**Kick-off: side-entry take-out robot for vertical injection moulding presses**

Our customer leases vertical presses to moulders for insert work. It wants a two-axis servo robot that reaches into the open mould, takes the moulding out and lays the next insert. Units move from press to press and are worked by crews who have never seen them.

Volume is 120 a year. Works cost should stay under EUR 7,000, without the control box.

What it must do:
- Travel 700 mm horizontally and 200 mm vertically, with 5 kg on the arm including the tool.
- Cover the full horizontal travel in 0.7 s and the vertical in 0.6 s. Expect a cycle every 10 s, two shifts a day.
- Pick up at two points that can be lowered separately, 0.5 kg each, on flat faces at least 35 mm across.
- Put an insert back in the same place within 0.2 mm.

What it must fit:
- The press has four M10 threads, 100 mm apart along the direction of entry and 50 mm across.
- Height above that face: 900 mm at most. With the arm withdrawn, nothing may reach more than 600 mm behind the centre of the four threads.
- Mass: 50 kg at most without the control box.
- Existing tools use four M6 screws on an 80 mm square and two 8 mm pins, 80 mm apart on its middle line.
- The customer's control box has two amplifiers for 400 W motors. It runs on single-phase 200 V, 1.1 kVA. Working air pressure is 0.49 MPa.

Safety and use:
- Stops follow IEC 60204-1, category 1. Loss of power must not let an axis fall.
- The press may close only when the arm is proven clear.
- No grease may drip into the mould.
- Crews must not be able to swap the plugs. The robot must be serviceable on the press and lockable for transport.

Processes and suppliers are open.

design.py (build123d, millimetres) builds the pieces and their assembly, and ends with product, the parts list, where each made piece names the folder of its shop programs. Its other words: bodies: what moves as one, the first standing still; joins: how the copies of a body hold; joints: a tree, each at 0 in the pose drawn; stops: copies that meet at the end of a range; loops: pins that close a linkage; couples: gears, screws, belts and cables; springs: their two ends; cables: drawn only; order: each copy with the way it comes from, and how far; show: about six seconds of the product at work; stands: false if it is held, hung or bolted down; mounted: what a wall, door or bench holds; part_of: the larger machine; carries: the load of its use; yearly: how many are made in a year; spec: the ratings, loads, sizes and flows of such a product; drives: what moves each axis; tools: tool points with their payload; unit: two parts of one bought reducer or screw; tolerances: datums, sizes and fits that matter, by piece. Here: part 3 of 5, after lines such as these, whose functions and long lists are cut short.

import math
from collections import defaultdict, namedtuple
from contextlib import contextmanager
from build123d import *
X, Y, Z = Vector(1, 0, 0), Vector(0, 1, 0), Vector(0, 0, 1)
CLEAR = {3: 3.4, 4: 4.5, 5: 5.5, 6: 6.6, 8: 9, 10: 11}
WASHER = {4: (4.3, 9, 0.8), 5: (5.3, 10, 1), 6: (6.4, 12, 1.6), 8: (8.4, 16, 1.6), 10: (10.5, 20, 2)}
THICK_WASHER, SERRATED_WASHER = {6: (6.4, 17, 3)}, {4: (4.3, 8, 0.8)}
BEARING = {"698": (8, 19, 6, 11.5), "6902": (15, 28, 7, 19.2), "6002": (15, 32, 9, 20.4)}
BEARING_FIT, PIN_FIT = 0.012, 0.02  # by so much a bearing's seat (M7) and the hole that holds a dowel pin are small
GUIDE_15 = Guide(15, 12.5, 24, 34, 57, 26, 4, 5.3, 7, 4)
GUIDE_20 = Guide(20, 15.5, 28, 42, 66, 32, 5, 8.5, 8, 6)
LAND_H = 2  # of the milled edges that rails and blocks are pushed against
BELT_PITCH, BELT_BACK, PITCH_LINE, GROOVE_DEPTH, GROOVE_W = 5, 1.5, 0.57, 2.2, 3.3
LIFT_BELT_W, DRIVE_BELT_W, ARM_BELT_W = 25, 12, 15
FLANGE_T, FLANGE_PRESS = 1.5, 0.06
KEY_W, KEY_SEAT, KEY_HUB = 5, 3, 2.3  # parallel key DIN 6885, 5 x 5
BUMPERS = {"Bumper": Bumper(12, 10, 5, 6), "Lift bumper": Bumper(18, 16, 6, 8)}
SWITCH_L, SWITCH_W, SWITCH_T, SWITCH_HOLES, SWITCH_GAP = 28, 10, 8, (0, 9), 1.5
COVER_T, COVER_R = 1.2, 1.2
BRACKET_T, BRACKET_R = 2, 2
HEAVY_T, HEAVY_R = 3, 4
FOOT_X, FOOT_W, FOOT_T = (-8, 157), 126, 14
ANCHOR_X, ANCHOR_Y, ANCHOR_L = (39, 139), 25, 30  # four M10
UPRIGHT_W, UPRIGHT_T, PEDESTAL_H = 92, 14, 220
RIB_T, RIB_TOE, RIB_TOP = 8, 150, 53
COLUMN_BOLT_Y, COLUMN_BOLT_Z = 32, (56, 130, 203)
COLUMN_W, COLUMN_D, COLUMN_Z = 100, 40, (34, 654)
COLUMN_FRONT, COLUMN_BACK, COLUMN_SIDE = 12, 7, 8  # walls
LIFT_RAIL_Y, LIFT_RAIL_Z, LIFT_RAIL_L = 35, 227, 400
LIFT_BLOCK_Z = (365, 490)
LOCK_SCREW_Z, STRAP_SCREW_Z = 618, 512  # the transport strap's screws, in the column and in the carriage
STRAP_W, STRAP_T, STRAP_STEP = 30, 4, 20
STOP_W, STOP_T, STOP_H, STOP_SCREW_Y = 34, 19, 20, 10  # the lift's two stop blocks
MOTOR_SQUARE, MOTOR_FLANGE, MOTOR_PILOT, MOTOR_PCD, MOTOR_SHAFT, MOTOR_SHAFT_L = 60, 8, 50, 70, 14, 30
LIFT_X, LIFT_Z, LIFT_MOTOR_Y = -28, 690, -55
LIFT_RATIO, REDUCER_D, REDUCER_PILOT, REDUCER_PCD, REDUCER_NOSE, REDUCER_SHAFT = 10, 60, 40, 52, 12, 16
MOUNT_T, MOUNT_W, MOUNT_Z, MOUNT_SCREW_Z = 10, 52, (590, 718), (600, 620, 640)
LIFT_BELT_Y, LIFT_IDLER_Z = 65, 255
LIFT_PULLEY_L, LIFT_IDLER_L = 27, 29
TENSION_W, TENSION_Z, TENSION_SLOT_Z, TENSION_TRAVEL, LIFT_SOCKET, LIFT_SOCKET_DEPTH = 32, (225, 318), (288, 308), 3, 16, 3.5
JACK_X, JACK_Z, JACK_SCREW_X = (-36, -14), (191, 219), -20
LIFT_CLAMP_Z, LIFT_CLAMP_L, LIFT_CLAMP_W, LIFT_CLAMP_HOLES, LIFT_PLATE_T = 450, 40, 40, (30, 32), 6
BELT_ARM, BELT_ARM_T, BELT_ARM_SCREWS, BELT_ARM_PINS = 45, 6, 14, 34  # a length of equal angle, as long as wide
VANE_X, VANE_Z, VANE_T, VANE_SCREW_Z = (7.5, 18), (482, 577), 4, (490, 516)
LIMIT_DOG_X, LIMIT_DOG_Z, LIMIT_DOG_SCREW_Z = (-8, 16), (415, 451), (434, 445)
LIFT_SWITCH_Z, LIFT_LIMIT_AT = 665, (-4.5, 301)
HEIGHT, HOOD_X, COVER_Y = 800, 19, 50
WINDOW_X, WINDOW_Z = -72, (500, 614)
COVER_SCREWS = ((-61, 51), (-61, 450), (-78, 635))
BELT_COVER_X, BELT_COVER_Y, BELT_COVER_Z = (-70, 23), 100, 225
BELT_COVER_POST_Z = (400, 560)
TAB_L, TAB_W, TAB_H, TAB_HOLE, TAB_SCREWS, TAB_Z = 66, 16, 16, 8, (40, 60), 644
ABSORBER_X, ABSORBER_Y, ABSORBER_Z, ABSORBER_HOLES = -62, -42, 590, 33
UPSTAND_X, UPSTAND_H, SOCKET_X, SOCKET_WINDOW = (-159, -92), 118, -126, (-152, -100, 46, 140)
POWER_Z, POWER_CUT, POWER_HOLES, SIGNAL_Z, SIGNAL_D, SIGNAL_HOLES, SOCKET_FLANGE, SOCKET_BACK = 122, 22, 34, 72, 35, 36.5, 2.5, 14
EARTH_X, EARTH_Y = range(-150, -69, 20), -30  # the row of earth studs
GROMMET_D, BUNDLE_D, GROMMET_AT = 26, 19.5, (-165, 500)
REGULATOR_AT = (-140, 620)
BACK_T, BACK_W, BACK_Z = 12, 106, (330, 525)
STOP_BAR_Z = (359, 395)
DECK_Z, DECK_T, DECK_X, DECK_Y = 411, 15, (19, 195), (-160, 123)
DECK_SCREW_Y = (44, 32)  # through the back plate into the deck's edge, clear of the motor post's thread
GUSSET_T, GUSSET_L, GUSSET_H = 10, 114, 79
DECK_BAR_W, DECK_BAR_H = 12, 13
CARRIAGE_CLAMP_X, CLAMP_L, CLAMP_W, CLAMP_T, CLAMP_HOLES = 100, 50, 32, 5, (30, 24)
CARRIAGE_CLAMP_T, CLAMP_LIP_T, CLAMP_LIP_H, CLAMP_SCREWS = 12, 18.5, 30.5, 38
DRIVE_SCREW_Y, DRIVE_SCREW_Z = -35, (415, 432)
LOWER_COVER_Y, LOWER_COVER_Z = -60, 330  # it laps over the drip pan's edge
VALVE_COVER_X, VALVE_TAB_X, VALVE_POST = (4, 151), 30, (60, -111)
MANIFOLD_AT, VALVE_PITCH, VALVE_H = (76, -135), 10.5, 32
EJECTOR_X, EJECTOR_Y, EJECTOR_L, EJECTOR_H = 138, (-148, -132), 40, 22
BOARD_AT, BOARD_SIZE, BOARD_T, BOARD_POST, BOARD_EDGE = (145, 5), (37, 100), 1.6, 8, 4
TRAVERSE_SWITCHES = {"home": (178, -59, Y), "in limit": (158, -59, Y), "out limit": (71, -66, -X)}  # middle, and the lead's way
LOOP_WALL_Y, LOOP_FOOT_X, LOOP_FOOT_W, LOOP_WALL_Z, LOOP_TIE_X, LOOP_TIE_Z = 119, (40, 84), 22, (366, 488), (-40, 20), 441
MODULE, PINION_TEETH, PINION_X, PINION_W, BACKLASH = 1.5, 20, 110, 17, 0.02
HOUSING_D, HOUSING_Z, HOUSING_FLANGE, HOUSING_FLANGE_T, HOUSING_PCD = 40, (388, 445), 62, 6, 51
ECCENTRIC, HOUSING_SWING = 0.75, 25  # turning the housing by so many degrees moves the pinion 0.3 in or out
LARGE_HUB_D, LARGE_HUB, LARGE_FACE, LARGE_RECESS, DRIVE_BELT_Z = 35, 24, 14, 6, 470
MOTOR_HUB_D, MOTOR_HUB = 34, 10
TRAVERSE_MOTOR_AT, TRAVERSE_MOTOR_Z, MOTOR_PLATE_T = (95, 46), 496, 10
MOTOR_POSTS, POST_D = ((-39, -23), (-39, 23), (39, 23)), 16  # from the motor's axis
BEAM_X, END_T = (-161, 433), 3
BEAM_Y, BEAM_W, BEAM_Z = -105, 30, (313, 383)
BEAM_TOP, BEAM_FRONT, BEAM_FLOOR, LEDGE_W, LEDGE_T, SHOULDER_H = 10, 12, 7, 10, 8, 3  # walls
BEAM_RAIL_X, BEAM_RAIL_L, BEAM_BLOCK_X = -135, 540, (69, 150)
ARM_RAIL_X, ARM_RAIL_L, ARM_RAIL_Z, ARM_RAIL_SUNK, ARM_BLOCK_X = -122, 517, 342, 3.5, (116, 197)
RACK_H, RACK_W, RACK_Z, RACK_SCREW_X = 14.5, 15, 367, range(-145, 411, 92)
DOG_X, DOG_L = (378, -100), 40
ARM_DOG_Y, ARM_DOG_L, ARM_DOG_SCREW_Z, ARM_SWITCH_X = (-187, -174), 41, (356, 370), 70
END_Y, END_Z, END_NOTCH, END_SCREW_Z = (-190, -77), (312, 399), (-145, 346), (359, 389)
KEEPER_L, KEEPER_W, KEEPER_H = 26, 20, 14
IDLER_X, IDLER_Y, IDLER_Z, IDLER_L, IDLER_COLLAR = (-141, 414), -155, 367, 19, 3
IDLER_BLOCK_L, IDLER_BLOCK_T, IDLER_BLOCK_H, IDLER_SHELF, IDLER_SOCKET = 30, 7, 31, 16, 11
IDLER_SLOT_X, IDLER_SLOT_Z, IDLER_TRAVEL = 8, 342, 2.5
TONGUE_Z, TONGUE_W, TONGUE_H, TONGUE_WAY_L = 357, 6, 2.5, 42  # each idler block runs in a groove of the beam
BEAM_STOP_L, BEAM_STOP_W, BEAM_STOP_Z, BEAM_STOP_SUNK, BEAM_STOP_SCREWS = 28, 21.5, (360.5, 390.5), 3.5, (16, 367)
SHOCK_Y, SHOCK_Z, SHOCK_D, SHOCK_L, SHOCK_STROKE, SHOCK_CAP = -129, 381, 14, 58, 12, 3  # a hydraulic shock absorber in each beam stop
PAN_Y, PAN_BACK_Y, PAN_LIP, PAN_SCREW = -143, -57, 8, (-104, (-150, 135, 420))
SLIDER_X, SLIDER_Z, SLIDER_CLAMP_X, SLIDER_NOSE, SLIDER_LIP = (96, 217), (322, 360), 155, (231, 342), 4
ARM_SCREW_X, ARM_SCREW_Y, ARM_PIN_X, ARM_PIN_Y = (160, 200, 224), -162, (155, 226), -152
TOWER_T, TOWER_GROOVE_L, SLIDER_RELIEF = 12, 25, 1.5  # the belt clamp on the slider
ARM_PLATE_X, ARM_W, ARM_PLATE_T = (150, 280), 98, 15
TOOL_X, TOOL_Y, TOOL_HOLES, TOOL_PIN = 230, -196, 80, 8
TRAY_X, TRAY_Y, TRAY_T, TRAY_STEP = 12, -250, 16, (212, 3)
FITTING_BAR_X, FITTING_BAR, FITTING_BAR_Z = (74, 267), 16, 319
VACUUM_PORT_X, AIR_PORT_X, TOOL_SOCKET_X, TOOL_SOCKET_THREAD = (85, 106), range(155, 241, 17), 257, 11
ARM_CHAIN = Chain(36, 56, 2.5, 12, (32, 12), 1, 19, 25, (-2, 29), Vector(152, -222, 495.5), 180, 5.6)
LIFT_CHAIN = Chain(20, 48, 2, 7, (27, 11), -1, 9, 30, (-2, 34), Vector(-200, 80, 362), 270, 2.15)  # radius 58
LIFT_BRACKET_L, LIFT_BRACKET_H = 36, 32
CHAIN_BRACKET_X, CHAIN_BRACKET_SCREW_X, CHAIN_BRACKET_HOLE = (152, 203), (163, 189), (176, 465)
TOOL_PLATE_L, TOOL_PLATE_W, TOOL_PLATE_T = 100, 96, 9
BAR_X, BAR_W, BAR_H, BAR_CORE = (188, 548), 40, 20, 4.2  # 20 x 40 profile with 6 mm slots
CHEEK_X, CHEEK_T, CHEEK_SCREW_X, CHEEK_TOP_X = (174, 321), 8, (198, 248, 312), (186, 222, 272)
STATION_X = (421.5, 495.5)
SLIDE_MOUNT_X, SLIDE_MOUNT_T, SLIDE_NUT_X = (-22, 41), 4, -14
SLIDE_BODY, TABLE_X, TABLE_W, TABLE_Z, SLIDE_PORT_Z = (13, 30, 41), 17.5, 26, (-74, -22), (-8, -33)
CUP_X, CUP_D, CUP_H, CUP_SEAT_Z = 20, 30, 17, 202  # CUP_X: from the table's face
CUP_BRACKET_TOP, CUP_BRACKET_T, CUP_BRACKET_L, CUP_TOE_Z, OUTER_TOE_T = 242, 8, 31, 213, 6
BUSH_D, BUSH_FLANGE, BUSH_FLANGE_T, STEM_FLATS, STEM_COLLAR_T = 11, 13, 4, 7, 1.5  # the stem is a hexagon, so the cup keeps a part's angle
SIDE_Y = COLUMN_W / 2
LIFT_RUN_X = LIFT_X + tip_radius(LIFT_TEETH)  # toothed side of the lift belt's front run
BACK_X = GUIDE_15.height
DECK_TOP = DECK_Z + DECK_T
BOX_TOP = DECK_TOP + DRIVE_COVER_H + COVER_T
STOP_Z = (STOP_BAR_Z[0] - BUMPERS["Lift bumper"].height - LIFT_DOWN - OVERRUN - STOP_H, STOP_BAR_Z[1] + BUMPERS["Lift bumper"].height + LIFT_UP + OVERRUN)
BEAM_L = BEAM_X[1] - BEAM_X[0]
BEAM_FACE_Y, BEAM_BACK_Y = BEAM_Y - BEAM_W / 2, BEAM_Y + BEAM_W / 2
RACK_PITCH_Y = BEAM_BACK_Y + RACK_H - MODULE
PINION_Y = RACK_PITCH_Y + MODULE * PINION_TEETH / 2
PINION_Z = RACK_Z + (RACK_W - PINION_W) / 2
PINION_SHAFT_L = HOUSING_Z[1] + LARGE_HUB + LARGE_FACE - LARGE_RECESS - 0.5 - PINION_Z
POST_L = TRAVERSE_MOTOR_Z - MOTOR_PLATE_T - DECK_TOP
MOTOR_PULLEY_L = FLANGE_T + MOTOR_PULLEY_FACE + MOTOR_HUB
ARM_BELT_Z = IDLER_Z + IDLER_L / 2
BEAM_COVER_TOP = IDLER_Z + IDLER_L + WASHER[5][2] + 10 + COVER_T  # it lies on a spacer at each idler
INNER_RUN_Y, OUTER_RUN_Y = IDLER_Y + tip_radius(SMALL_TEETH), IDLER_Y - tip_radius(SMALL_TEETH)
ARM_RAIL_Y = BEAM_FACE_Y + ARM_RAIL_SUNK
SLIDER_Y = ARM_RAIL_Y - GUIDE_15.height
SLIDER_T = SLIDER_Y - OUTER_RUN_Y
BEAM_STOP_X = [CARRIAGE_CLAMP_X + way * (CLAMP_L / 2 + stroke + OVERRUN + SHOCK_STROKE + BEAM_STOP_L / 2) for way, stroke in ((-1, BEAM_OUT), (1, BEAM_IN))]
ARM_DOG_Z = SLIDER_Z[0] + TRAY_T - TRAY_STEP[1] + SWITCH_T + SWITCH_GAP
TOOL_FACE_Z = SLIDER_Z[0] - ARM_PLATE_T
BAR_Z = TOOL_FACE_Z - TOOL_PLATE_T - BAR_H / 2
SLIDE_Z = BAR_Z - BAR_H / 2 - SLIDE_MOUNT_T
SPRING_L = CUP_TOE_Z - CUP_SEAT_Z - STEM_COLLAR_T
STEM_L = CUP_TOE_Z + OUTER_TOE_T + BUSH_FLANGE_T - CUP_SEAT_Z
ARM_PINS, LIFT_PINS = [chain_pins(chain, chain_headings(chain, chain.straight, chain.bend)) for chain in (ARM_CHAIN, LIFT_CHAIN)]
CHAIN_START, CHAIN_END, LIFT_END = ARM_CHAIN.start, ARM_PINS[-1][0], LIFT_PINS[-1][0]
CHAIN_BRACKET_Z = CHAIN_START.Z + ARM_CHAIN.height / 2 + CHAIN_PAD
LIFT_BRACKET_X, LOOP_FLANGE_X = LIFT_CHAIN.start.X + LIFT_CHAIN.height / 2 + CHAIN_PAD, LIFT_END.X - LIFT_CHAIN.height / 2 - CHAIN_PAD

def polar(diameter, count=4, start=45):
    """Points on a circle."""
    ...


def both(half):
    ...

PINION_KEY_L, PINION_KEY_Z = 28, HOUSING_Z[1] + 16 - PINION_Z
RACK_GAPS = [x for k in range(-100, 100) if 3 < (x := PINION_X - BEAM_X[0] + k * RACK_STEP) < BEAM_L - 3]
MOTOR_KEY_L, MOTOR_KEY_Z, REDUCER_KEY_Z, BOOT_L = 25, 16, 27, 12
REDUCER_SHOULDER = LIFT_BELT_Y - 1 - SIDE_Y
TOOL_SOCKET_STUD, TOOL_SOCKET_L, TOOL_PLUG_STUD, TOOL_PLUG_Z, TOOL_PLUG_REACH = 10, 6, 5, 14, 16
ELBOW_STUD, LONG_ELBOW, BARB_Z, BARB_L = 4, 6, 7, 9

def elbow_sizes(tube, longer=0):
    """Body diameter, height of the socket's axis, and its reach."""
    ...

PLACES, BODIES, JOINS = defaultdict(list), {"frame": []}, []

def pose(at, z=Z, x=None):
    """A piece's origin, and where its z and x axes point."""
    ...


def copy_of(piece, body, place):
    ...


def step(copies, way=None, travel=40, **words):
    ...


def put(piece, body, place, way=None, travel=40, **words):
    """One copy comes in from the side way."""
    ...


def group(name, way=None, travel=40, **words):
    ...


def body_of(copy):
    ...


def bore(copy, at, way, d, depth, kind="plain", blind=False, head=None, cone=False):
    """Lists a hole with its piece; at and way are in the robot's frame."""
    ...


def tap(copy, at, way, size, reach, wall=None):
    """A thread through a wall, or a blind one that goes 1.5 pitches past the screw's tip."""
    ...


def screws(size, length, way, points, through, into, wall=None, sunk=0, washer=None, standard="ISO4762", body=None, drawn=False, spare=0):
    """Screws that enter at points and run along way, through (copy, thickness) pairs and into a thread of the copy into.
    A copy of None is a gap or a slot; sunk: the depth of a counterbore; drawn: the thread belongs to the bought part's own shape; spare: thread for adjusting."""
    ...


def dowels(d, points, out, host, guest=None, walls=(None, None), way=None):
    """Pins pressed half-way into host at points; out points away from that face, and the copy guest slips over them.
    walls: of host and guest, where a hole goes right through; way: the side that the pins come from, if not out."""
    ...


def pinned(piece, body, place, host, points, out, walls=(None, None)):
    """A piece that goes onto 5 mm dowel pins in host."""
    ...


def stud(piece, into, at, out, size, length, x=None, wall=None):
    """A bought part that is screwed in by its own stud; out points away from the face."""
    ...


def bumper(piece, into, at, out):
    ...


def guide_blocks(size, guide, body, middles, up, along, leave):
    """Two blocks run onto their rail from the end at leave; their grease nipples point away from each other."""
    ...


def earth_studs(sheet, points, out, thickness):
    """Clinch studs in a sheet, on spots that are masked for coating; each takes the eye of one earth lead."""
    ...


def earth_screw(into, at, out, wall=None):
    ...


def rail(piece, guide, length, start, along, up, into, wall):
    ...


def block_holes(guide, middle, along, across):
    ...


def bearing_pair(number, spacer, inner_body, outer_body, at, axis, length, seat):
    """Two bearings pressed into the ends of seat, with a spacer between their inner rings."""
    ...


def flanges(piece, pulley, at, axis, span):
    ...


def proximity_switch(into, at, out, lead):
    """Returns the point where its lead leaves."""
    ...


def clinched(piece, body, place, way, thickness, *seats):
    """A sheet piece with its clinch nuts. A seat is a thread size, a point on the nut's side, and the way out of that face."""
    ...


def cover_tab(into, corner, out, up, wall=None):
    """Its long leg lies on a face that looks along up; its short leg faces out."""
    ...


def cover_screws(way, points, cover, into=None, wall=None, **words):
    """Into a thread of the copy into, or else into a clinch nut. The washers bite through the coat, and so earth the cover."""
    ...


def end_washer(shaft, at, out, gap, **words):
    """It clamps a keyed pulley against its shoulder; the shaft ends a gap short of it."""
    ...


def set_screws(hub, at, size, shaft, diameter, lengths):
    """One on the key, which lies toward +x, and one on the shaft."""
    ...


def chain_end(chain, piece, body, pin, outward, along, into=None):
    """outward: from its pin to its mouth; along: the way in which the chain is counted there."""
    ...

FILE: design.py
def chain_links(piece, name, pins):
    """Each link's cheeks spring open over the last link's pins"""
    bodies = [f"{name} {k + 1}" for k in range(len(pins) - 1)]
    for body, (at, way) in zip(bodies, pins):
        put(piece, body, pose(at, way.cross(-Y), way), in_place="opened")
    return bodies


# Every screw but the covers' goes in with medium thread locker, which is no piece here

# Pedestal: fillet welds; the foot's underside and the upright's back are milled afterwards
foot = put("Foot", "frame", (0, 0, 0))
upright = put("Upright", "frame", (0, 0, FOOT_T), Z)
JOINS.append([upright, foot, "weld"])
for y, way in ((-UPRIGHT_W / 2, -Y), (UPRIGHT_W / 2 + RIB_T, Y)):
    rib = put("Rib", "frame", (0, y, FOOT_T), way)
    JOINS += [[rib, foot, "weld"], [rib, upright, "weld"]]
anchors = screws(10, ANCHOR_L, -Z, [(x, y, FOOT_T) for x in ANCHOR_X for y in both(ANCHOR_Y)], [(foot, FOOT_T)], None, washer=WASHER, body="frame")

# Column, with its rails and what the rear cover hides
with group("column", -X, 60):
    column = put("Column", "frame", (0, 0, COLUMN_Z[0]))
    dowels(8, [(0, 0, z) for z in COLUMN_BOLT_Z[::2]], X, column, upright, (COLUMN_FRONT, UPRIGHT_T))
    lift_blocks, stop_blocks = [], []
    for y in both(LIFT_RAIL_Y):
        rail("Lift rail", GUIDE_15, LIFT_RAIL_L, (0, y, LIFT_RAIL_Z), Z, X, column, COLUMN_FRONT)
        lift_blocks += guide_blocks(15, GUIDE_15, "carriage", [(0, y, z) for z in LIFT_BLOCK_Z], X, Z, LIFT_RAIL_Z + LIFT_RAIL_L)
    for z in STOP_Z:
        seat = Vector(LAND_H, 0, z + STOP_H / 2)
        stop_blocks.append(pinned("Stop block", "frame", (LAND_H + STOP_T / 2, 0, z), column, [seat], X, (COLUMN_FRONT + LAND_H, None)))
        screws(6, 25, -X, [seat + Vector(STOP_T, y, 0) for y in both(STOP_SCREW_Y)], [(stop_blocks[-1], STOP_T)], column, COLUMN_FRONT + LAND_H, sunk=6.5)
    strap = put("Transport strap", "frame", (LAND_H, 0, LOCK_SCREW_Z), X)  # stowed; turned over, it locks the carriage at mid-height
    bore(strap, (BACK_X + BACK_T + STRAP_T, 0, 2 * LOCK_SCREW_Z - STRAP_SCREW_Z), -X, CLEAR[6], STRAP_T)
    screws(6, 20, -X, [(LAND_H + STRAP_T, 0, LOCK_SCREW_Z)], [(strap, STRAP_T)], column, COLUMN_FRONT + LAND_H, washer=WASHER)
    for x, z in COVER_SCREWS:
        bracket = clinched("Cover bracket", "frame", (-COLUMN_D, 0, z), -X, BRACKET_T, *[(4, (x, way * (COVER_Y - BRACKET_T), z), Y * -way) for way in both(1)])
        screws(5, 10, X, [(-COLUMN_D - BRACKET_T, y, z) for y in both(30)], [(bracket, BRACKET_T)], column, COLUMN_BACK)
    column_earth = earth_screw(column, (-COLUMN_D, 0, 100), -X, COLUMN_BACK)
    socket_holes = {"Power socket": (POWER_Z, [(x, 0) for x in both(POWER_HOLES / 2)]), "Signal socket": (SIGNAL_Z, polar(SIGNAL_HOLES * math.sqrt(2)))}
    with group("connectors", -Z, UPSTAND_H + 10):  # the sockets differ, so neither takes the other's plug; they face the open far side
        connector_plate = clinched("Connector plate", "frame", (0, 0, COLUMN_Z[0] - BRACKET_T), None, BRACKET_T,
                                   *[(3, (SOCKET_X + u, SIDE_Y - BRACKET_T, z + v), -Y) for z, holes in socket_holes.values() for u, v in holes])
        earth_row = earth_studs(connector_plate, [(x, EARTH_Y, COLUMN_Z[0]) for x in EARTH_X], Z, BRACKET_T)
        for piece, (z, holes) in socket_holes.items():
            socket = put(piece, "frame", pose((SOCKET_X, SIDE_Y, z), Y, X), Y)
            screws(3, 6, -Y, [(SOCKET_X + u, SIDE_Y + SOCKET_FLANGE, z + v) for u, v in holes], [(socket, SOCKET_FLANGE)], None, body="frame")
    screws(4, 10, Z, [(-22, y, COLUMN_Z[0] - BRACKET_T) for y in both(SIDE_Y - COLUMN_SIDE / 2)], [(connector_plate, BRACKET_T)], column, washer=SERRATED_WASHER, standard="ISO7380")
    absorber_bracket = clinched("Absorber bracket", "frame", (-COLUMN_D, ABSORBER_Y, WINDOW_Z[0]), -X, BRACKET_T, *[(3, (ABSORBER_X, ABSORBER_Y + BRACKET_T, ABSORBER_Z + z), Y) for z in both(ABSORBER_HOLES / 2)])
    screws(4, 8, X, [(-COLUMN_D - BRACKET_T, ABSORBER_Y + 15, z) for z in (WINDOW_Z[0] + 15, WINDOW_Z[1] - 55)], [(absorber_bracket, BRACKET_T)], column, COLUMN_BACK)
    absorber = put("Surge absorber", "frame", (ABSORBER_X, ABSORBER_Y, ABSORBER_Z), -Y)
    screws(3, 6, Y, [(ABSORBER_X, ABSORBER_Y - 2, ABSORBER_Z + z) for z in both(ABSORBER_HOLES / 2)], [(absorber, 2)], None, body="frame")
screws(8, 25, -X, [(UPRIGHT_T, y, z) for y in both(COLUMN_BOLT_Y) for z in COLUMN_BOLT_Z], [(upright, UPRIGHT_T)], column, COLUMN_FRONT, washer=WASHER)

# Lift drive. The jack screw sets the belt to 650 N a run, which keeps both runs taut up to the motor's peak.
MOUNT_Y, PANEL_Y = SIDE_Y + MOUNT_T, COVER_Y + COVER_T
mount = pinned("Reducer mount", "frame", (LIFT_X, SIDE_Y, LIFT_Z), column, [(LIFT_X, SIDE_Y, z + 10) for z in MOUNT_SCREW_Z[:2]], Y, (COLUMN_SIDE, MOUNT_T))
screws(6, 12, -Y, [(LIFT_X, MOUNT_Y, z) for z in MOUNT_SCREW_Z], [(mount, MOUNT_T)], column, COLUMN_SIDE, sunk=6.2)
reducer_pose = pose((LIFT_X, SIDE_Y, LIFT_Z), Y, Z)
reducer, reducer_output, reducer_input = [copy_of(piece, body, reducer_pose) for piece, body in (("Reducer", "frame"), ("Reducer output", "lift pulley"), ("Reducer input", "lift rotor"))]
step([reducer, reducer_output, reducer_input], -Y, 60)
screws(5, 16, -Y, [(LIFT_X + u, MOUNT_Y, LIFT_Z + v) for u, v in polar(REDUCER_PCD)], [(mount, MOUNT_T)], reducer, standard="ISO7380")  # low heads, under the belt
upper_switch = proximity_switch(mount, (LIFT_X + MOUNT_W / 2, SIDE_Y + MOUNT_T / 2, LIFT_SWITCH_Z), X, -Z)  # home and upper limit
lower_switch = proximity_switch(column, (LIFT_LIMIT_AT[0], SIDE_Y, LIFT_LIMIT_AT[1]), Y, -Z)
cover_tab(mount, (BELT_COVER_X[1] - COVER_T, MOUNT_Y, TAB_Z), X, Y, MOUNT_T)
with group("far panel", Y, 60):
    far_panel = put("Far panel", "frame", (0, PANEL_Y, 0))
    panel_earth, = earth_studs(far_panel, [(-70, COVER_Y, 130)], -Y, COVER_T)
    JOINS.append([put("Panel grommet", "frame", pose((GROMMET_AT[0], COVER_Y, GROMMET_AT[1]), Y), -Y, 10), far_panel, "snap"])
    regulator = put("Filter regulator", "frame", (REGULATOR_AT[0], PANEL_Y, REGULATOR_AT[1]), Y)
    screws(4, 8, Y, [(REGULATOR_AT[0] + x, COVER_Y, REGULATOR_AT[1]) for x in both(13)], [(far_panel, COVER_T)], regulator)
    corner = Vector(LIFT_BRACKET_X, PANEL_Y, LIFT_CHAIN.start.Z + LIFT_CHAIN.screws[0])
    feet = [corner + Vector(LIFT_BRACKET_L - 9, 0, z) for z in both(8)]
    clinched("Lift chain bracket", "frame", corner, Y, HEAVY_T, *[(4, at + Y * HEAVY_T, Y) for at in feet],
             *[(4, (corner.X + HEAVY_T, LIFT_CHAIN.start.Y + y, corner.Z), X) for y in both(LIFT_CHAIN.screws[1])])
    screws(4, 8, Y, [at - Y * COVER_T for at in feet], [(far_panel, COVER_T)], None, washer=SERRATED_WASHER, body="frame")
    chain_end(LIFT_CHAIN, "Fixed lift chain end", "frame", LIFT_CHAIN.start, Z, -Z)
cover_screws(-Y, [(x, PANEL_Y, z) for x, z in COVER_SCREWS], far_panel)
put("Key 5x5x25", "lift pulley", reducer_pose * Pos(REDUCER_SHAFT / 2 - KEY_SEAT, 0, REDUCER_KEY_Z), Z, 10)
lift_pulley = put("Lift pulley", "lift pulley", reducer_pose * Pos(0, 0, REDUCER_SHOULDER), Y)
with group("lift tensioner", Y):
    tension_plate = put("Tension plate", "frame", (LIFT_X, SIDE_Y, LIFT_IDLER_Z))
    lift_axle = put("Lift axle", "frame", pose((LIFT_X, MOUNT_Y, LIFT_IDLER_Z), Y), Y, 15)
    screws(8, 16, Y, [(LIFT_X, SIDE_Y, LIFT_IDLER_Z)], [(tension_plate, MOUNT_T - LIFT_SOCKET_DEPTH), (None, 0.5)], lift_axle, standard="ISO10642")
    idler_at = Vector(LIFT_X, MOUNT_Y + IDLER_COLLAR, LIFT_IDLER_Z)
    with group("lift idler", Y):
        lift_idler = put("Lift idler", "lift idler", pose(idler_at, Y))
        flanges("Lift flange", lift_idler, idler_at, Y, LIFT_IDLER_L)
        bearing_pair("6902", "Lift spacer", "frame", "lift idler", idler_at, Y, LIFT_IDLER_L, lift_idler)
    screws(6, 12, -Y, [idler_at + Y * LIFT_IDLER_L], [(None, 0.5)], lift_axle, washer=THICK_WASHER, standard="ISO7380")
screws(6, 20, -Y, [(LIFT_X, MOUNT_Y, z) for z in TENSION_SLOT_Z], [(None, MOUNT_T)], column, COLUMN_SIDE, washer=WASHER)
lift_belt = put("Lift belt", "frame", pose((LIFT_X, LIFT_BELT_Y, LIFT_Z), Y, -Z), in_place="wound")  # each belt is endless, and is slipped on while its tensioner is slack
end_washer(reducer_output, (LIFT_X, SIDE_Y + REDUCER_SHOULDER + LIFT_PULLEY_L, LIFT_Z), Y, 1, standard="ISO7380")
jack_block = put("Jack block", "frame", (sum(JACK_X) / 2, SIDE_Y + MOUNT_T / 2, JACK_Z[0]), Y)
screws(5, 16, -Y, [(JACK_X[0] + 7, MOUNT_Y, z) for z in (JACK_Z[0] + 6, JACK_Z[1] - 6)], [(jack_block, MOUNT_T)], column, COLUMN_SIDE)
screws(5, 45, Z, [(JACK_SCREW_X, SIDE_Y + MOUNT_T / 2, JACK_Z[0])], [(jack_block, JACK_Z[1] - JACK_Z[0]), (None, TENSION_Z[0] - JACK_Z[1])], tension_plate, spare=TENSION_TRAVEL)

# Carriage
BACK_FRONT, LAND_X, DECK_MIDDLE = BACK_X + BACK_T, BACK_X - LAND_H, DECK_Z + DECK_T / 2
with group("carriage", X, 60):
    back_plate = put("Back plate", "carriage", (BACK_X, 0, BACK_Z[0]))
    gussets = [(put("Gusset", "carriage", (BACK_FRONT, y, DECK_Z), X), y) for y in both(LIFT_RAIL_Y)]
    deck = pinned("Deck", "carriage", (0, 0, DECK_Z), back_plate, [(BACK_FRONT, y, DECK_MIDDLE) for y in both(10)], X, (BACK_T + LAND_H, None))
    screws(6, 20, X, [(BACK_X, y, DECK_MIDDLE) for half in DECK_SCREW_Y for y in both(half)], [(back_plate, BACK_T)], deck, sunk=6.5)
    for gusset, y in gussets:
        screws(5, 16, X, [(BACK_X, y, DECK_Z - z) for z in (15, GUSSET_H - 10)], [(back_plate, BACK_T)], gusset, sunk=5.5)
        screws(5, 20, -Z, [(BACK_FRONT + x, y, DECK_TOP) for x in (32, 62, 98)], [(deck, DECK_T)], gusset, sunk=5.5)
    seat = Vector(LAND_X, 0, sum(STOP_BAR_Z) / 2)
    stop_bar = pinned("Stop bar", "carriage", (LAND_X - STOP_T / 2, 0, STOP_BAR_Z[0]), back_plate, [seat], -X, (BACK_T + LAND_H, None))
    screws(6, 20, -X, [(BACK_FRONT, y, seat.Z) for y in both(STOP_SCREW_Y)], [(back_plate, BACK_T + LAND_H)], stop_bar, STOP_T, sunk=6.5)
    screws(6, 12, -X, [(BACK_FRONT, 0, STRAP_SCREW_Z)], [], back_plate, BACK_T + LAND_H, washer=WASHER)  # for the transport strap's long leg
    lift_bumpers = [bumper("Lift bumper", stop_bar, (LAND_H + 1 + BUMPERS["Lift bumper"].d / 2, 0, z), out) for z, out in zip(STOP_BAR_Z, (-Z, Z))]
    dowels(5, [(x + s, BEAM_Y + (GUIDE_20.width + 5) / 2, DECK_Z) for x, s in zip(BEAM_BLOCK_X, both(10))], -Z, deck)  # the beam's blocks are pushed against these
    switch_leads = {}
    for name, (x, y, lead) in TRAVERSE_SWITCHES.items():
        switch_leads[name] = proximity_switch(deck, (x, y, DECK_Z), -Z, lead)
        bore(deck, switch_leads[name] + lead * 10 + Z * (DECK_T + SWITCH_T / 2), -Z, 8, DECK_T)
for block, at in lift_blocks:
    screws(4, 12, -X, block_holes(GUIDE_15, at + X * BACK_FRONT, Z, Y), [(back_plate, BACK_T)], block, GUIDE_15.thread, sunk=5.5)
edge, belt_middle = Vector(BACK_X + BACK_T / 2, BACK_W / 2, 0), LIFT_BELT_Y + LIFT_BELT_W / 2
belt_arm = pinned("Belt arm", "carriage", (LIFT_RUN_X + BELT_BACK, edge.Y, LIFT_CLAMP_Z), back_plate, [edge + Z * (LIFT_CLAMP_Z + z) for z in both(BELT_ARM_PINS / 2)], Y, (None, BELT_ARM_T))
screws(6, 20, -Y, [edge + Vector(0, BELT_ARM_T, LIFT_CLAMP_Z + z) for z in both(BELT_ARM_SCREWS / 2)], [(belt_arm, BELT_ARM_T)], back_plate)
lift_belt_plate = put("Lift belt plate", "carriage", pose((LIFT_RUN_X, belt_middle, LIFT_CLAMP_Z), X, Z), Y, 50)
screws(4, 12, X, [(LIFT_RUN_X - LIFT_PLATE_T, belt_middle + y, LIFT_CLAMP_Z + z) for z in both(LIFT_CLAMP_HOLES[0] / 2) for y in both(LIFT_CLAMP_HOLES[1] / 2)],
       [(lift_belt_plate, LIFT_PLATE_T), (None, BELT_BACK)], belt_arm, BELT_ARM_T)
limit_dog = put("Limit dog", "carriage", (0, edge.Y + BELT_ARM_T, 0), Y)
screws(4, 8, -Y, [(LIMIT_DOG_X[1] - 7, edge.Y + BELT_ARM_T + HEAVY_T, z) for z in LIMIT_DOG_SCREW_Z], [(limit_dog, HEAVY_T)], belt_arm, BELT_ARM_T)
vane = put("Vane", "carriage", (0, edge.Y, 0), Y)
screws(4, 12, -Y, [edge + Vector(0, VANE_T, z) for z in VANE_SCREW_Z], [(vane, VANE_T)], back_plate)

# Lift motor
motor_pose = pose((LIFT_X, LIFT_MOTOR_Y, LIFT_Z), Y, Z)
with group("lift motor", -Y):
    lift_motor, lift_rotor = copy_of("Lift motor", "frame", motor_pose), copy_of("Lift rotor", "lift rotor", motor_pose)
    step([lift_motor, lift_rotor])
    put("Key 5x5x25", "lift rotor", motor_pose * Pos(MOTOR_SHAFT / 2 - KEY_SEAT, 0, MOTOR_KEY_Z), Z, 10)
screws(5, 16, Y, [(LIFT_X + u, LIFT_MOTOR_Y - MOTOR_FLANGE, LIFT_Z + v) for u, v in polar(MOTOR_PCD)], [(lift_motor, MOTOR_FLANGE)], reducer)
posts = [stud("Spacer M4x50", column, (LIFT_X, SIDE_Y, z), Y, 4, 6, wall=COLUMN_SIDE) for z in BELT_COVER_POST_Z]


def end_screws(plate, face, inward, keeper):
    for z, into in zip(END_SCREW_Z, (beam, keeper)):
        screws(5, 12, inward, [(face, BEAM_Y, z)], [(plate, END_T)], into, washer=WASHER)


# Beam, built on the bench and hung under the carriage
RACK_SCREW_Y, RACK_TOP = BEAM_BACK_Y + LEDGE_W / 2, RACK_Z + RACK_W
SHELF_TOP, ARM_BUMPER_Y = IDLER_Z - IDLER_COLLAR, IDLER_Y - 9
ARM_BUMPER_Z = SHELF_TOP - IDLER_SHELF / 2

with group("beam", -Z, 70):
    beam = put("Beam", "beam", (BEAM_X[0], BEAM_Y, BEAM_Z[0]))
    rack = put("Rack", "beam", (BEAM_X[0], RACK_PITCH_Y, RACK_Z), Z)
    screws(4, 25, -Z, [(x, RACK_SCREW_Y, RACK_TOP) for x in RACK_SCREW_X], [(rack, RACK_W)], beam, LEDGE_T, washer=WASHER)
    for x in DOG_X:
        dog = put("Switch dog", "beam", (x, RACK_SCREW_Y, RACK_TOP), Z)
        screws(4, 8, -Z, [(x + s, RACK_SCREW_Y, RACK_TOP + BRACKET_T) for s in both(10)], [(dog, BRACKET_T)], rack, standard="ISO7380")
    rail("Beam rail", GUIDE_20, BEAM_RAIL_L, (BEAM_RAIL_X, BEAM_Y, BEAM_Z[1]), X, Z, beam, BEAM_TOP)
    beam_blocks = guide_blocks(20, GUIDE_20, "carriage", [(x, BEAM_Y, BEAM_Z[1]) for x in BEAM_BLOCK_X], Z, X, BEAM_X[1])
    rail("Arm rail", GUIDE_15, ARM_RAIL_L, (ARM_RAIL_X, ARM_RAIL_Y, ARM_RAIL_Z), X, -Y, beam, BEAM_FRONT - ARM_RAIL_SUNK)
    arm_blocks = guide_blocks(15, GUIDE_15, "arm", [(x, ARM_RAIL_Y, ARM_RAIL_Z) for x in ARM_BLOCK_X], -Y, X, BEAM_X[1])
    keepers, beam_stops, shocks, idler_blocks, arm_idlers, cover_posts = [], [], [], [], [], []
    for end, inward, stop_x, idler_x in zip(BEAM_X, (X, -X), BEAM_STOP_X, IDLER_X):
        keeper_at = Vector(end, BEAM_Y, BEAM_Z[1] + KEEPER_H / 2)
        keepers.append(put("Rail keeper", "beam", pose(keeper_at, Z, inward), Z))
        screws(5, 16, -Z, [keeper_at + inward * (KEEPER_L - 6) + Z * KEEPER_H / 2], [(keepers[-1], KEEPER_H)], beam, BEAM_TOP, sunk=5.5)
        name, seat_y, face = f"shock {len(shocks) + 1}", BEAM_FACE_Y + BEAM_STOP_SUNK, Vector(stop_x, SHOCK_Y, SHOCK_Z) + inward * BEAM_STOP_L / 2
        with group(name, -Y):  # the absorber is set so that the stop's face ends its stroke
            stop = put("Beam stop", "beam", (stop_x - BEAM_STOP_L / 2, seat_y - BEAM_STOP_W / 2, sum(BEAM_STOP_Z) / 2))
            tap(stop, face, -inward, SHOCK_D, 0, BEAM_STOP_L)
            shock = [copy_of(piece, body, pose(face, inward)) for piece, body in (("Shock absorber", "beam"), ("Shock absorber rod", name))]
            step(shock, -inward, 45)
            put("Lock nut M14", "beam", pose(face - inward * BEAM_STOP_L, -inward, Z), -inward)
        screws(5, 25, Y, [(stop_x + s, seat_y - BEAM_STOP_W, BEAM_STOP_SCREWS[1]) for s in both(BEAM_STOP_SCREWS[0] / 2)], [(stop, BEAM_STOP_W)], beam, BEAM_FRONT - BEAM_STOP_SUNK, sunk=5.2)
        beam_stops.append(stop)
        shocks.append((name, face, inward, *shock))
        block = put("Idler block", "beam", (idler_x, BEAM_FACE_Y, SHELF_TOP), -Y)
        screws(5, 16, Y, [(idler_x + x, BEAM_FACE_Y - IDLER_BLOCK_T, IDLER_SLOT_Z) for x in both(IDLER_SLOT_X)], [(None, IDLER_BLOCK_T)], beam, BEAM_FRONT, washer=WASHER, standard="ISO7380")  # low, to let a grease gun by
        bumper("Bumper", block, Vector(idler_x, ARM_BUMPER_Y, ARM_BUMPER_Z) + inward * IDLER_BLOCK_L / 2, inward)  # it catches the arm if the belt breaks
        bore(block, (idler_x, IDLER_Y, SHELF_TOP), -Z, 8, IDLER_SOCKET, "reamed", blind=True)
        arm_axle = put("Arm axle", "beam", (idler_x, IDLER_Y, SHELF_TOP), Z)
        screws(5, 16, Z, [(idler_x, IDLER_Y, SHELF_TOP - IDLER_SHELF)], [(block, IDLER_SHELF - IDLER_SOCKET), (None, 0.5)], arm_axle, washer=WASHER)
        name, idler_at = f"idler {len(arm_idlers) + 1}", Vector(idler_x, IDLER_Y, IDLER_Z)
        with group(name, Z):
            arm_idlers.append(put("Arm idler", name, idler_at))
            flanges("Small flange", arm_idlers[-1], idler_at, Z, IDLER_L)
            bearing_pair("698", "Arm spacer", "beam", name, idler_at, Z, IDLER_L, arm_idlers[-1])
        put("Washer M5", "beam", idler_at + Z * IDLER_L, Z, 10)
        tap(arm_axle, idler_at + Z * (IDLER_L - 0.5), -Z, 4, 6)
        cover_posts.append(put("Spacer M4x10", "beam", idler_at + Z * (IDLER_L + WASHER[5][2]), Z, 10))
        idler_blocks.append(block)
    arm_belt = put("Arm belt", "beam", (IDLER_X[0], IDLER_Y, ARM_BELT_Z - ARM_BELT_W / 2), in_place="wound")
    with group("rear end", -X, ARM_DOG_L + 10):
        rear_plate = put("Rear end plate", "beam", (BEAM_X[0] - END_T, BEAM_Y, BEAM_Z[0]))
        arm_dog = put("Arm dog", "beam", (BEAM_X[0], 0, ARM_DOG_Z), X)
        screws(4, 6, -X, [(BEAM_X[0] + BRACKET_T, sum(ARM_DOG_Y) / 2, z) for z in ARM_DOG_SCREW_Z], [(arm_dog, BRACKET_T)], rear_plate, END_T, washer=WASHER)
    end_screws(rear_plate, BEAM_X[0] - END_T, X, keepers[0])
    # This screw draws the rear idler back, to 200 N a run, before its block is clamped
    screws(5, 16, X, [(BEAM_X[0] - END_T, BEAM_FACE_Y - 7, TONGUE_Z)], [(rear_plate, END_T), (None, IDLER_X[0] - IDLER_BLOCK_L / 2 - BEAM_X[0])], idler_blocks[0], washer=WASHER, spare=IDLER_TRAVEL)
for block, at in beam_blocks:
    screws(5, 16, -Z, block_holes(GUIDE_20, (at.X, BEAM_Y, DECK_TOP), X, Y), [(deck, DECK_T)], block, GUIDE_20.thread, sunk=5.5)
CLAMP_WAY, CLAMP_Y = [[130, 0, 0], [0, 0, 70]], INNER_RUN_Y + BELT_BACK + CARRIAGE_CLAMP_T / 2
carriage_clamp = put("Carriage clamp", "carriage", (CARRIAGE_CLAMP_X, INNER_RUN_Y + BELT_BACK, ARM_BELT_Z - CLAMP_W / 2), path=CLAMP_WAY)
dowels(5, [(CARRIAGE_CLAMP_X, CLAMP_Y, DECK_Z)], -Z, deck, carriage_clamp, (DECK_T, None), Z)
screws(5, 20, -Z, [(CARRIAGE_CLAMP_X + x, CLAMP_Y, DECK_TOP) for x in both(CLAMP_SCREWS / 2)], [(deck, DECK_T)], carriage_clamp, sunk=5.5)


def clamp_holes(x, y):
    return [(x + u, y, ARM_BELT_Z + v) for u in both(CLAMP_HOLES[0] / 2) for v in both(CLAMP_HOLES[1] / 2)]


fixed_belt_plate = put("Belt plate", "carriage", pose((CARRIAGE_CLAMP_X, INNER_RUN_Y, ARM_BELT_Z), Y, X), path=CLAMP_WAY)
screws(4, 16, Y, clamp_holes(CARRIAGE_CLAMP_X, INNER_RUN_Y - CLAMP_T), [(fixed_belt_plate, CLAMP_T), (None, BELT_BACK)], carriage_clamp)

# Arm
slider = put("Slider", "arm", (SLIDER_CLAMP_X, SLIDER_Y, SLIDER_Z[0]), -Z, 90)
for block, at in arm_blocks:
    screws(4, 25, Y, block_holes(GUIDE_15, (at.X, OUTER_RUN_Y, ARM_RAIL_Z), X, Z), [(slider, SLIDER_T)], block, GUIDE_15.thread, sunk=9)
pan = put("Drip pan", "beam", (BEAM_X[0], BEAM_Y, BEAM_Z[0]), -Z)
screws(4, 8, Z, [(x, PAN_SCREW[0], BEAM_Z[0] - COVER_T) for x in PAN_SCREW[1]], [(pan, COVER_T)], beam, BEAM_FLOOR)
plate_y = OUTER_RUN_Y - BELT_BACK - CLAMP_T  # this plate lies with its smooth side on the belt's back
arm_belt_plate = put("Belt plate", "arm", pose((SLIDER_CLAMP_X, plate_y, ARM_BELT_Z), -Y, X), -Y)
screws(4, 16, Y, clamp_holes(SLIDER_CLAMP_X, plate_y), [(arm_belt_plate, CLAMP_T), (None, BELT_BACK)], slider, TOWER_T)
FITTING_Y = TRAY_Y - FITTING_BAR / 2
VACUUM_SWIVEL, AIR_SWIVEL, OUTLET_SWIVEL = [Vector(math.cos(math.radians(a)), math.sin(math.radians(a)), 0) for a in (-40, -45, -140)]
with group("arm", -Z, 60):
    arm_plate = put("Arm plate", "arm", (TOOL_X, TOOL_Y, TOOL_FACE_Z))
    for x in both(TOOL_HOLES / 2):
        bore(arm_plate, (TOOL_X + x, TOOL_Y, TOOL_FACE_Z), Z, TOOL_PIN - PIN_FIT, ARM_PLATE_T, "reamed")
        JOINS.append([put("Tool pin", "arm", (TOOL_X + x, TOOL_Y, TOOL_FACE_Z - TOOL_PIN + 1), -Z, 15), arm_plate, "press"])
    dowels(5, [(x, ARM_PIN_Y, SLIDER_Z[0]) for x in ARM_PIN_X], Z, arm_plate, slider, (ARM_PLATE_T, None))
    tray = put("Chain tray", "arm", (TOOL_X, TRAY_Y, SLIDER_Z[0]), Z)
    screws(5, 16, Z, [(x, y, TOOL_FACE_Z) for x in (162, 253) for y in (TOOL_Y - 26, TOOL_Y + 14)], [(arm_plate, ARM_PLATE_T)], tray, sunk=5.5)
    arm_switch = proximity_switch(tray, (ARM_SWITCH_X, sum(ARM_DOG_Y) / 2, SLIDER_Z[0] + TRAY_T - TRAY_STEP[1]), Z, X)
    fitting_bar = put("Fitting bar", "arm", (FITTING_BAR_X[0], FITTING_Y, FITTING_BAR_Z + FITTING_BAR / 2), -Y)
    screws(4, 20, Y, [(x, TRAY_Y - FITTING_BAR, FITTING_BAR_Z + FITTING_BAR / 2) for x in (sum(VACUUM_PORT_X) / 2, sum(AIR_PORT_X[-2:]) / 2)], [(fitting_bar, FITTING_BAR)], tray, sunk=3)
    for piece, ports, swivel in (("Elbow 6", VACUUM_PORT_X, VACUUM_SWIVEL), ("Elbow 4", AIR_PORT_X, AIR_SWIVEL)):
        for x in ports:
            stud({"Elbow 6": "Long elbow"}.get(piece, piece), fitting_bar, (x, FITTING_Y, FITTING_BAR_Z + FITTING_BAR), Z, 5, ELBOW_STUD, swivel, FITTING_BAR)
            outlet = [copy_of(piece, "arm", pose((x, FITTING_Y, FITTING_BAR_Z), -Z, OUTLET_SWIVEL))]
            if piece == "Elbow 4":
                _, height, reach = elbow_sizes(4)
                outlet.append(copy_of("Release sleeve", "arm", pose(Vector(x, FITTING_Y, FITTING_BAR_Z - height) + OUTLET_SWIVEL * reach, OUTLET_SWIVEL)))
                JOINS.append([*outlet, "press"])  # the sleeve is captive in its elbow, and slides 1 to let the tube go
            step(outlet, -Z, 15)
    tool_socket_at = Vector(TOOL_SOCKET_X, FITTING_Y, FITTING_BAR_Z)  # the tool's sensors part here, beside its tubes
    stud("Tool socket", fitting_bar, tool_socket_at, -Z, TOOL_SOCKET_THREAD, TOOL_SOCKET_STUD, X, FITTING_BAR)
screws(6, 20, Z, [(x, ARM_SCREW_Y, TOOL_FACE_Z) for x in ARM_SCREW_X], [(arm_plate, ARM_PLATE_T)], slider, sunk=6.5)

# Traverse drive
PINION_AT, HOUSING_AT, MOTOR_AT = Vector(PINION_X, PINION_Y, 0), Vector(PINION_X + ECCENTRIC, PINION_Y, 0), Vector(*TRAVERSE_MOTOR_AT, 0)
with group("pinion", Z, 80):
    housing = put("Pinion housing", "carriage", HOUSING_AT + Z * HOUSING_Z[0])
    for x in both(HOUSING_PCD / 2):  # for a pin spanner
        bore(housing, HOUSING_AT + Vector(x, 0, DECK_TOP + HOUSING_FLANGE_T), -Z, 4, HOUSING_FLANGE_T)
    bearing_pair("6002", "Pinion spacer", "pinion", "carriage", PINION_AT + Z * HOUSING_Z[0], Z, HOUSING_Z[1] - HOUSING_Z[0], housing)
    pinion = put("Pinion shaft", "pinion", PINION_AT + Z * PINION_Z, -Z, 100)
# The housing is turned until the rack has 0.04 of play, and is clamped
screws(5, 16, -Z, [HOUSING_AT + Vector(u, v, DECK_TOP + HOUSING_FLANGE_T) for u, v in polar(HOUSING_PCD)], [(None, HOUSING_FLANGE_T)], deck, DECK_T, washer=WASHER)
put("Key 5x5x28", "pinion", PINION_AT + Vector(BEARING["6002"][0] / 2 - KEY_SEAT, 0, PINION_Z + PINION_KEY_Z), X, 10)
large_pulley = put("Large pulley", "pinion", PINION_AT + Z * HOUSING_Z[1], Z)
end_washer(pinion, PINION_AT + Z * (PINION_Z + PINION_SHAFT_L + 0.5), Z, 0.5)
set_screws(large_pulley, PINION_AT + Z * (HOUSING_Z[1] + LARGE_HUB / 2), 5, BEARING["6002"][0], LARGE_HUB_D, (8, 10))
for x, y in MOTOR_POSTS:
    put("Motor post", "carriage", MOTOR_AT + Vector(x, y, DECK_TOP), Z)
with group("traverse motor", Z, 60):
    motor_pose = pose(MOTOR_AT + Z * TRAVERSE_MOTOR_Z, -Z, X)
    traverse_motor, traverse_rotor = copy_of("Traverse motor", "carriage", motor_pose), copy_of("Traverse rotor", "traverse rotor", motor_pose)
    step([traverse_motor, traverse_rotor])
    put("Key 5x5x25", "traverse rotor", MOTOR_AT + Vector(MOTOR_SHAFT / 2 - KEY_SEAT, 0, TRAVERSE_MOTOR_Z - MOTOR_KEY_Z), X, 10)
    pulley_at = MOTOR_AT + Z * (DRIVE_BELT_Z - 0.5 - FLANGE_T)
    with group("motor pulley", -Z):
        motor_pulley = put("Motor pulley", "traverse rotor", pulley_at)
        JOINS.append([put("Small flange", "traverse rotor", pulley_at, -Z, 15), motor_pulley, "press"])
    set_screws(motor_pulley, pulley_at + Z * (MOTOR_PULLEY_L - MOTOR_HUB / 2), 4, MOTOR_SHAFT, MOTOR_HUB_D, (8, 10))
    motor_plate = put("Motor plate", "carriage", MOTOR_AT + Z * TRAVERSE_MOTOR_Z, -Z)  # over the pulley, once its set screws are tight
    screws(5, 16, -Z, [MOTOR_AT + Vector(u, v, TRAVERSE_MOTOR_Z + MOTOR_FLANGE) for u, v in polar(MOTOR_PCD)], [(traverse_motor, MOTOR_FLANGE)], motor_plate, MOTOR_PLATE_T)
screws(6, 80, -Z, [MOTOR_AT + Vector(x, y, TRAVERSE_MOTOR_Z) for x, y in MOTOR_POSTS], [(None, MOTOR_PLATE_T + POST_L)], deck, DECK_T, washer=WASHER)
drive_belt = put("Drive belt", "carriage", pose(PINION_AT + Z * DRIVE_BELT_Z, Z, MOTOR_AT - PINION_AT), in_place="wound")

# Board and valves
BAR_MIDDLE = DECK_X[1] - DECK_BAR_W / 2
deck_bar = put("Deck bar", "carriage", (BAR_MIDDLE, DECK_Y[1], DECK_TOP + DECK_BAR_H / 2), Z)
screws(4, 16, -Z, [(BAR_MIDDLE, y, DECK_TOP + DECK_BAR_H) for y in range(-135, 106, 60)], [(deck_bar, DECK_BAR_H)], deck, sunk=4.5)
BOARD_Z = DECK_TOP + BOARD_POST
board_holes = [(BOARD_AT[0] + x, BOARD_AT[1] + y) for x in (BOARD_EDGE, BOARD_SIZE[0] - BOARD_EDGE) for y in (BOARD_EDGE, BOARD_SIZE[1] - BOARD_EDGE)]
board_posts = [stud("Spacer M3x8", deck, (x, y, DECK_TOP), Z, 3, 4.5) for x, y in board_holes]
board = put("Junction board", "carriage", (*BOARD_AT, BOARD_Z), Z)
screws(3, 6, -Z, [(x, y, BOARD_Z + BOARD_T) for x, y in board_holes], [(board, BOARD_T)], board_posts[0], drawn=True)
manifold = put("Valve manifold", "carriage", (*MANIFOLD_AT, DECK_TOP), -Y)
screws(3, 20, -Z, [(MANIFOLD_AT[0] + x, MANIFOLD_AT[1] - 9, DECK_TOP + 14) for x in both(30)], [(manifold, 14)], deck)
for y in EJECTOR_Y:
    ejector = put("Ejector", "carriage", (EJECTOR_X, y, DECK_TOP), Z)
    screws(3, 25, -Z, [(EJECTOR_X + x, y, DECK_TOP + EJECTOR_H) for x in (-10, 8)], [(ejector, EJECTOR_H)], deck, sunk=3.5)
cover_tab(deck, (VALVE_TAB_X, DECK_Y[0], DECK_TOP), -Y, Z)
valve_post = stud("Spacer M4x65", deck, (*VALVE_POST, DECK_TOP), Z, 4, 6)
deck_earth = earth_screw(deck, (172, 114, DECK_TOP), Z)

# Cable chains
with group("loop bracket", Y, 70):
    loop_bracket = clinched("Loop bracket", "carriage", (0, 0, DECK_TOP), None, HEAVY_T,
                            *[(4, (LOOP_FLANGE_X - HEAVY_T, LIFT_END.Y + y, LIFT_END.Z + LIFT_CHAIN.screws[0]), -X) for y in both(LIFT_CHAIN.screws[1])])
    chain_end(LIFT_CHAIN, "Moving lift chain end", "carriage", LIFT_END, Z, Z)
screws(4, 12, -Z, [(x, LOOP_WALL_Y + HEAVY_T - LOOP_FOOT_W + 6, DECK_TOP + HEAVY_T) for x in (LOOP_FOOT_X[0] + 7, LOOP_FOOT_X[1] - 7)], [(loop_bracket, HEAVY_T)], deck)
LIFT_LINKS = chain_links("Lift chain link", "lift link", LIFT_PINS)
chain_bracket = clinched("Chain bracket", "carriage", (CHAIN_BRACKET_X[0], DECK_Y[0], DECK_Z), -Y, HEAVY_T,
                         *[(4, (CHAIN_START.X + ARM_CHAIN.screws[0], CHAIN_START.Y + y, CHAIN_BRACKET_Z + HEAVY_T), Z) for y in both(ARM_CHAIN.screws[1])])
screws(5, 12, Y, [(x, DECK_Y[0] - HEAVY_T, DECK_Z + 9) for x in CHAIN_BRACKET_SCREW_X], [(chain_bracket, HEAVY_T)], deck, washer=WASHER)
bore(chain_bracket, (CHAIN_BRACKET_HOLE[0], DECK_Y[0] - HEAVY_T, CHAIN_BRACKET_HOLE[1]), Y, 5, HEAVY_T)
chain_end(ARM_CHAIN, "Fixed chain end", "carriage", CHAIN_START, X, -X)
chain_end(ARM_CHAIN, "Moving chain end", "arm", CHAIN_END, X, X, tray)
LINKS = chain_links("Chain link", "link", ARM_PINS)

# Tool
BAR_LOW, TABLE_FACE = BAR_Z - BAR_H / 2, [x + TABLE_X for x in STATION_X]
CUP_AT = [Vector(x + CUP_X, TOOL_Y, CUP_SEAT_Z) for x in TABLE_FACE]
CONTROLLER_SWIVEL = [Vector(-math.sin(math.radians(a)), 0, math.cos(math.radians(a))) for a in (22, 14)]
CUP_ELBOW_AT = [CUP_AT[0] + Z * (CUP_TOE_Z - CUP_SEAT_Z), CUP_AT[1] + Z * STEM_L]
CUP_SWIVEL = [Vector(0.6, 0.8, 0), Vector(0, -1, 0)]
air_slides = []
with group("tool", -Z, 40):
    tool_bar = put("Tool bar", "arm", (BAR_X[0], TOOL_Y, BAR_Z))
    for x in STATION_X:
        JOINS.append([put("Window grommet", "arm", (x, TOOL_Y - BAR_W / 2, BAR_Z), -Y, 10), tool_bar, "press"])
    cheeks = []
    for way in both(1):
        face = TOOL_Y + way * BAR_W / 2
        nuts = [put("Slot nut", "arm", pose((x, face, BAR_Z), Y * way, X), X, BAR_X[1] + 10 - x) for x in CHEEK_SCREW_X]
        cheeks.append(put("Bar cheek", "arm", pose((CHEEK_X[0], face + way * CHEEK_T / 2, BAR_Z), Z * -way, X), Y * way))
        screws(4, 10, Y * -way, [(x, face + way * CHEEK_T, BAR_Z) for x in CHEEK_SCREW_X], [(cheeks[-1], CHEEK_T)], nuts[0], sunk=4, drawn=True)
    tool_plate = put("Tool plate", "arm", (TOOL_X, TOOL_Y, TOOL_FACE_Z), Z)
    for x in both(TOOL_HOLES / 2):
        bore(tool_plate, (TOOL_X + x, TOOL_Y, TOOL_FACE_Z), -Z, TOOL_PIN + 0.05, TOOL_PLATE_T, "reamed")
    for cheek, y in zip(cheeks, both((BAR_W + CHEEK_T) / 2)):
        screws(4, 12, -Z, [(x, TOOL_Y + y, TOOL_FACE_Z) for x in CHEEK_TOP_X], [(tool_plate, TOOL_PLATE_T)], cheek, BAR_H, sunk=4.5)
    for k, x in enumerate(STATION_X):
        top, table_body = Vector(x, TOOL_Y, SLIDE_Z), f"table {k + 1}"
        nuts = [put("Slot nut", "arm", pose((x + SLIDE_NUT_X, TOOL_Y + y, BAR_LOW), -Z, X), X, BAR_X[1] - x) for y in both(BAR_W / 4)]
        with group(f"station {k + 1}", -Z):
            slide, table = copy_of("Air slide", "arm", top), copy_of("Air slide table", table_body, top)
            step([slide, table])
            slide_mount = put("Slide mount", "arm", top, Z)
            screws(3, 8, -Z, [top + Vector(0, y, SLIDE_MOUNT_T) for y in both(8)], [(slide_mount, SLIDE_MOUNT_T)], slide, standard="ISO10642")
            for z, swivel in zip(SLIDE_PORT_Z, CONTROLLER_SWIVEL):
                stud("Speed controller", slide, top + Vector(0, -SLIDE_BODY[1] / 2, z), -Y, 5, ELBOW_STUD, swivel, 4.5)
            switch_at = top + Vector(0, SLIDE_BODY[1] / 2, -34)
            slide_switch = put("Slide switch", "arm", switch_at, Y)
            screws(3, 8, -Y, [switch_at + Y * 4], [(slide_switch, 4)], slide)
            cup_bracket_copy = put(("Inner cup bracket", "Outer cup bracket")[k], table_body, (TABLE_FACE[k], TOOL_Y, CUP_TOE_Z), X)
            screws(3, 12, -X, [(TABLE_FACE[k] + CUP_BRACKET_T, TOOL_Y + y, CUP_BRACKET_TOP - 5) for y in both(8.5)], [(cup_bracket_copy, CUP_BRACKET_T)], table, sunk=3.2, wall=8)
            holder, through = cup_bracket_copy, CUP_TOE_Z - CUP_SEAT_Z
            if k:  # the outer cup gives way on a sprung stem
                toe = CUP_AT[k] + Z * (CUP_TOE_Z - CUP_SEAT_Z)
                bore(holder, toe + Z * OUTER_TOE_T, -Z, BUSH_D, OUTER_TOE_T, "reamed")
                bush = put("Stem bush", table_body, toe, Z, 12)
                JOINS.append([bush, holder, "press"])
                spring = put("Cup spring", table_body, toe - Z * SPRING_L, -Z, 15)
                holder, through = put("Cup stem", "cup stem", CUP_AT[k], -Z, 30), STEM_L
            cup_elbow = stud("Cup elbow", holder, CUP_ELBOW_AT[k], Z, 5, ELBOW_STUD, CUP_SWIVEL[k], through)
            adapter = put("Cup adapter", body_of(holder), CUP_AT[k], -Z, 10)
            JOINS.append([put("Suction cup", body_of(holder), CUP_AT[k] - Z * 2, -Z, 15), adapter, "snap"])
        screws(4, 10, Z, [(x + SLIDE_NUT_X, TOOL_Y + y, SLIDE_Z) for y in both(BAR_W / 4)], [(slide_mount, SLIDE_MOUNT_T)], nuts[0], drawn=True)
        air_slides.append((slide, table))
    JOINS.append([put("End cap", "arm", (BAR_X[1], TOOL_Y, BAR_Z), X, 15), tool_bar, "press"])
screws(6, 20, Z, [(TOOL_X + x, TOOL_Y + y, TOOL_FACE_Z - TOOL_PLATE_T) for x in both(TOOL_HOLES / 2) for y in both(TOOL_HOLES / 2)], [(None, TOOL_PLATE_T)], arm_plate, ARM_PLATE_T)
put("Tool plug", "arm", pose(tool_socket_at - Z * TOOL_SOCKET_L, -Z, -X), -Z, 10)


# Covers. They go on last, so each comes off with the robot standing as it is.
with group("drive cover", X, 200):  # TIG welded along the corner and ground flush
    drive_cover = put("Drive cover", "carriage", (0, 0, DECK_TOP))
    drive_cover_end = put("Drive cover end", "carriage", (0, DECK_Y[1], DECK_TOP), Y)
    JOINS.append([drive_cover_end, drive_cover, "weld"])
    drive_cover_earth, = earth_studs(drive_cover_end, [(183, DECK_Y[1], DECK_TOP + 28)], -Y, COVER_T)
BOX_X, BOX_Y = DECK_X[1] + COVER_T, DECK_Y[1] + COVER_T
cover_screws(-X, [(BOX_X, DRIVE_SCREW_Y, DRIVE_SCREW_Z[1])], drive_cover, deck_bar, DECK_BAR_W)
cover_screws(-Y, [(BAR_MIDDLE, BOX_Y, DRIVE_SCREW_Z[1])], drive_cover_end, deck_bar)
lower_cover = put("Lower cover", "carriage", (BOX_X, BOX_Y, LOWER_COVER_Z), path=[[2, 2, 0], [170, 0, 0]])
cover_screws(-X, [(BOX_X, DRIVE_SCREW_Y, DRIVE_SCREW_Z[0])], lower_cover, deck)
cover_screws(-Y, [(x, BOX_Y, DRIVE_SCREW_Z[0]) for x in (60, 160)], lower_cover, deck)
valve_cover = put("Valve cover", "carriage", (VALVE_COVER_X[0], DECK_Y[0] - COVER_T, BOX_TOP), path=[[0, -1, 0], [0, 0, 90]])
cover_screws(Y, [(VALVE_TAB_X, DECK_Y[0] - COVER_T, DECK_TOP + TAB_HOLE)], valve_cover)
cover_screws(-Z, [(*VALVE_POST, BOX_TOP)], valve_cover, valve_post, drawn=True)
put("Beam cover", "beam", (BEAM_X[0], END_Y[0], BEAM_COVER_TOP), path=[[0, -1, 1], [BEAM_L + 20, 0, 0]])
for post, x in zip(cover_posts, IDLER_X):
    screws(4, 8, -Z, [(x, IDLER_Y, BEAM_COVER_TOP)], [(None, COVER_T)], post, washer=WASHER, drawn=True)
front_plate = put("Front end plate", "beam", (BEAM_X[1], BEAM_Y, BEAM_Z[0]), X)
end_screws(front_plate, BEAM_X[1] + END_T, -X, keepers[1])
screws(5, 12, -X, [(BEAM_X[1] + END_T, RACK_SCREW_Y, RACK_Z + RACK_W / 2)], [(front_plate, END_T)], rack, washer=WASHER)
belt_cover = put("Belt cover", "frame", (0, BELT_COVER_Y, BELT_COVER_Z), path=[[0.6, 0.6, 0], [0, 0, HEIGHT - BELT_COVER_Z + 20]])
for post, z in zip(posts, BELT_COVER_POST_Z):
    screws(4, 8, -Y, [(LIFT_X, BELT_COVER_Y + COVER_T, z)], [(belt_cover, COVER_T)], post, standard="ISO7380", drawn=True)
cover_screws(-X, [(BELT_COVER_X[1], MOUNT_Y + TAB_HOLE, TAB_Z)], belt_cover)
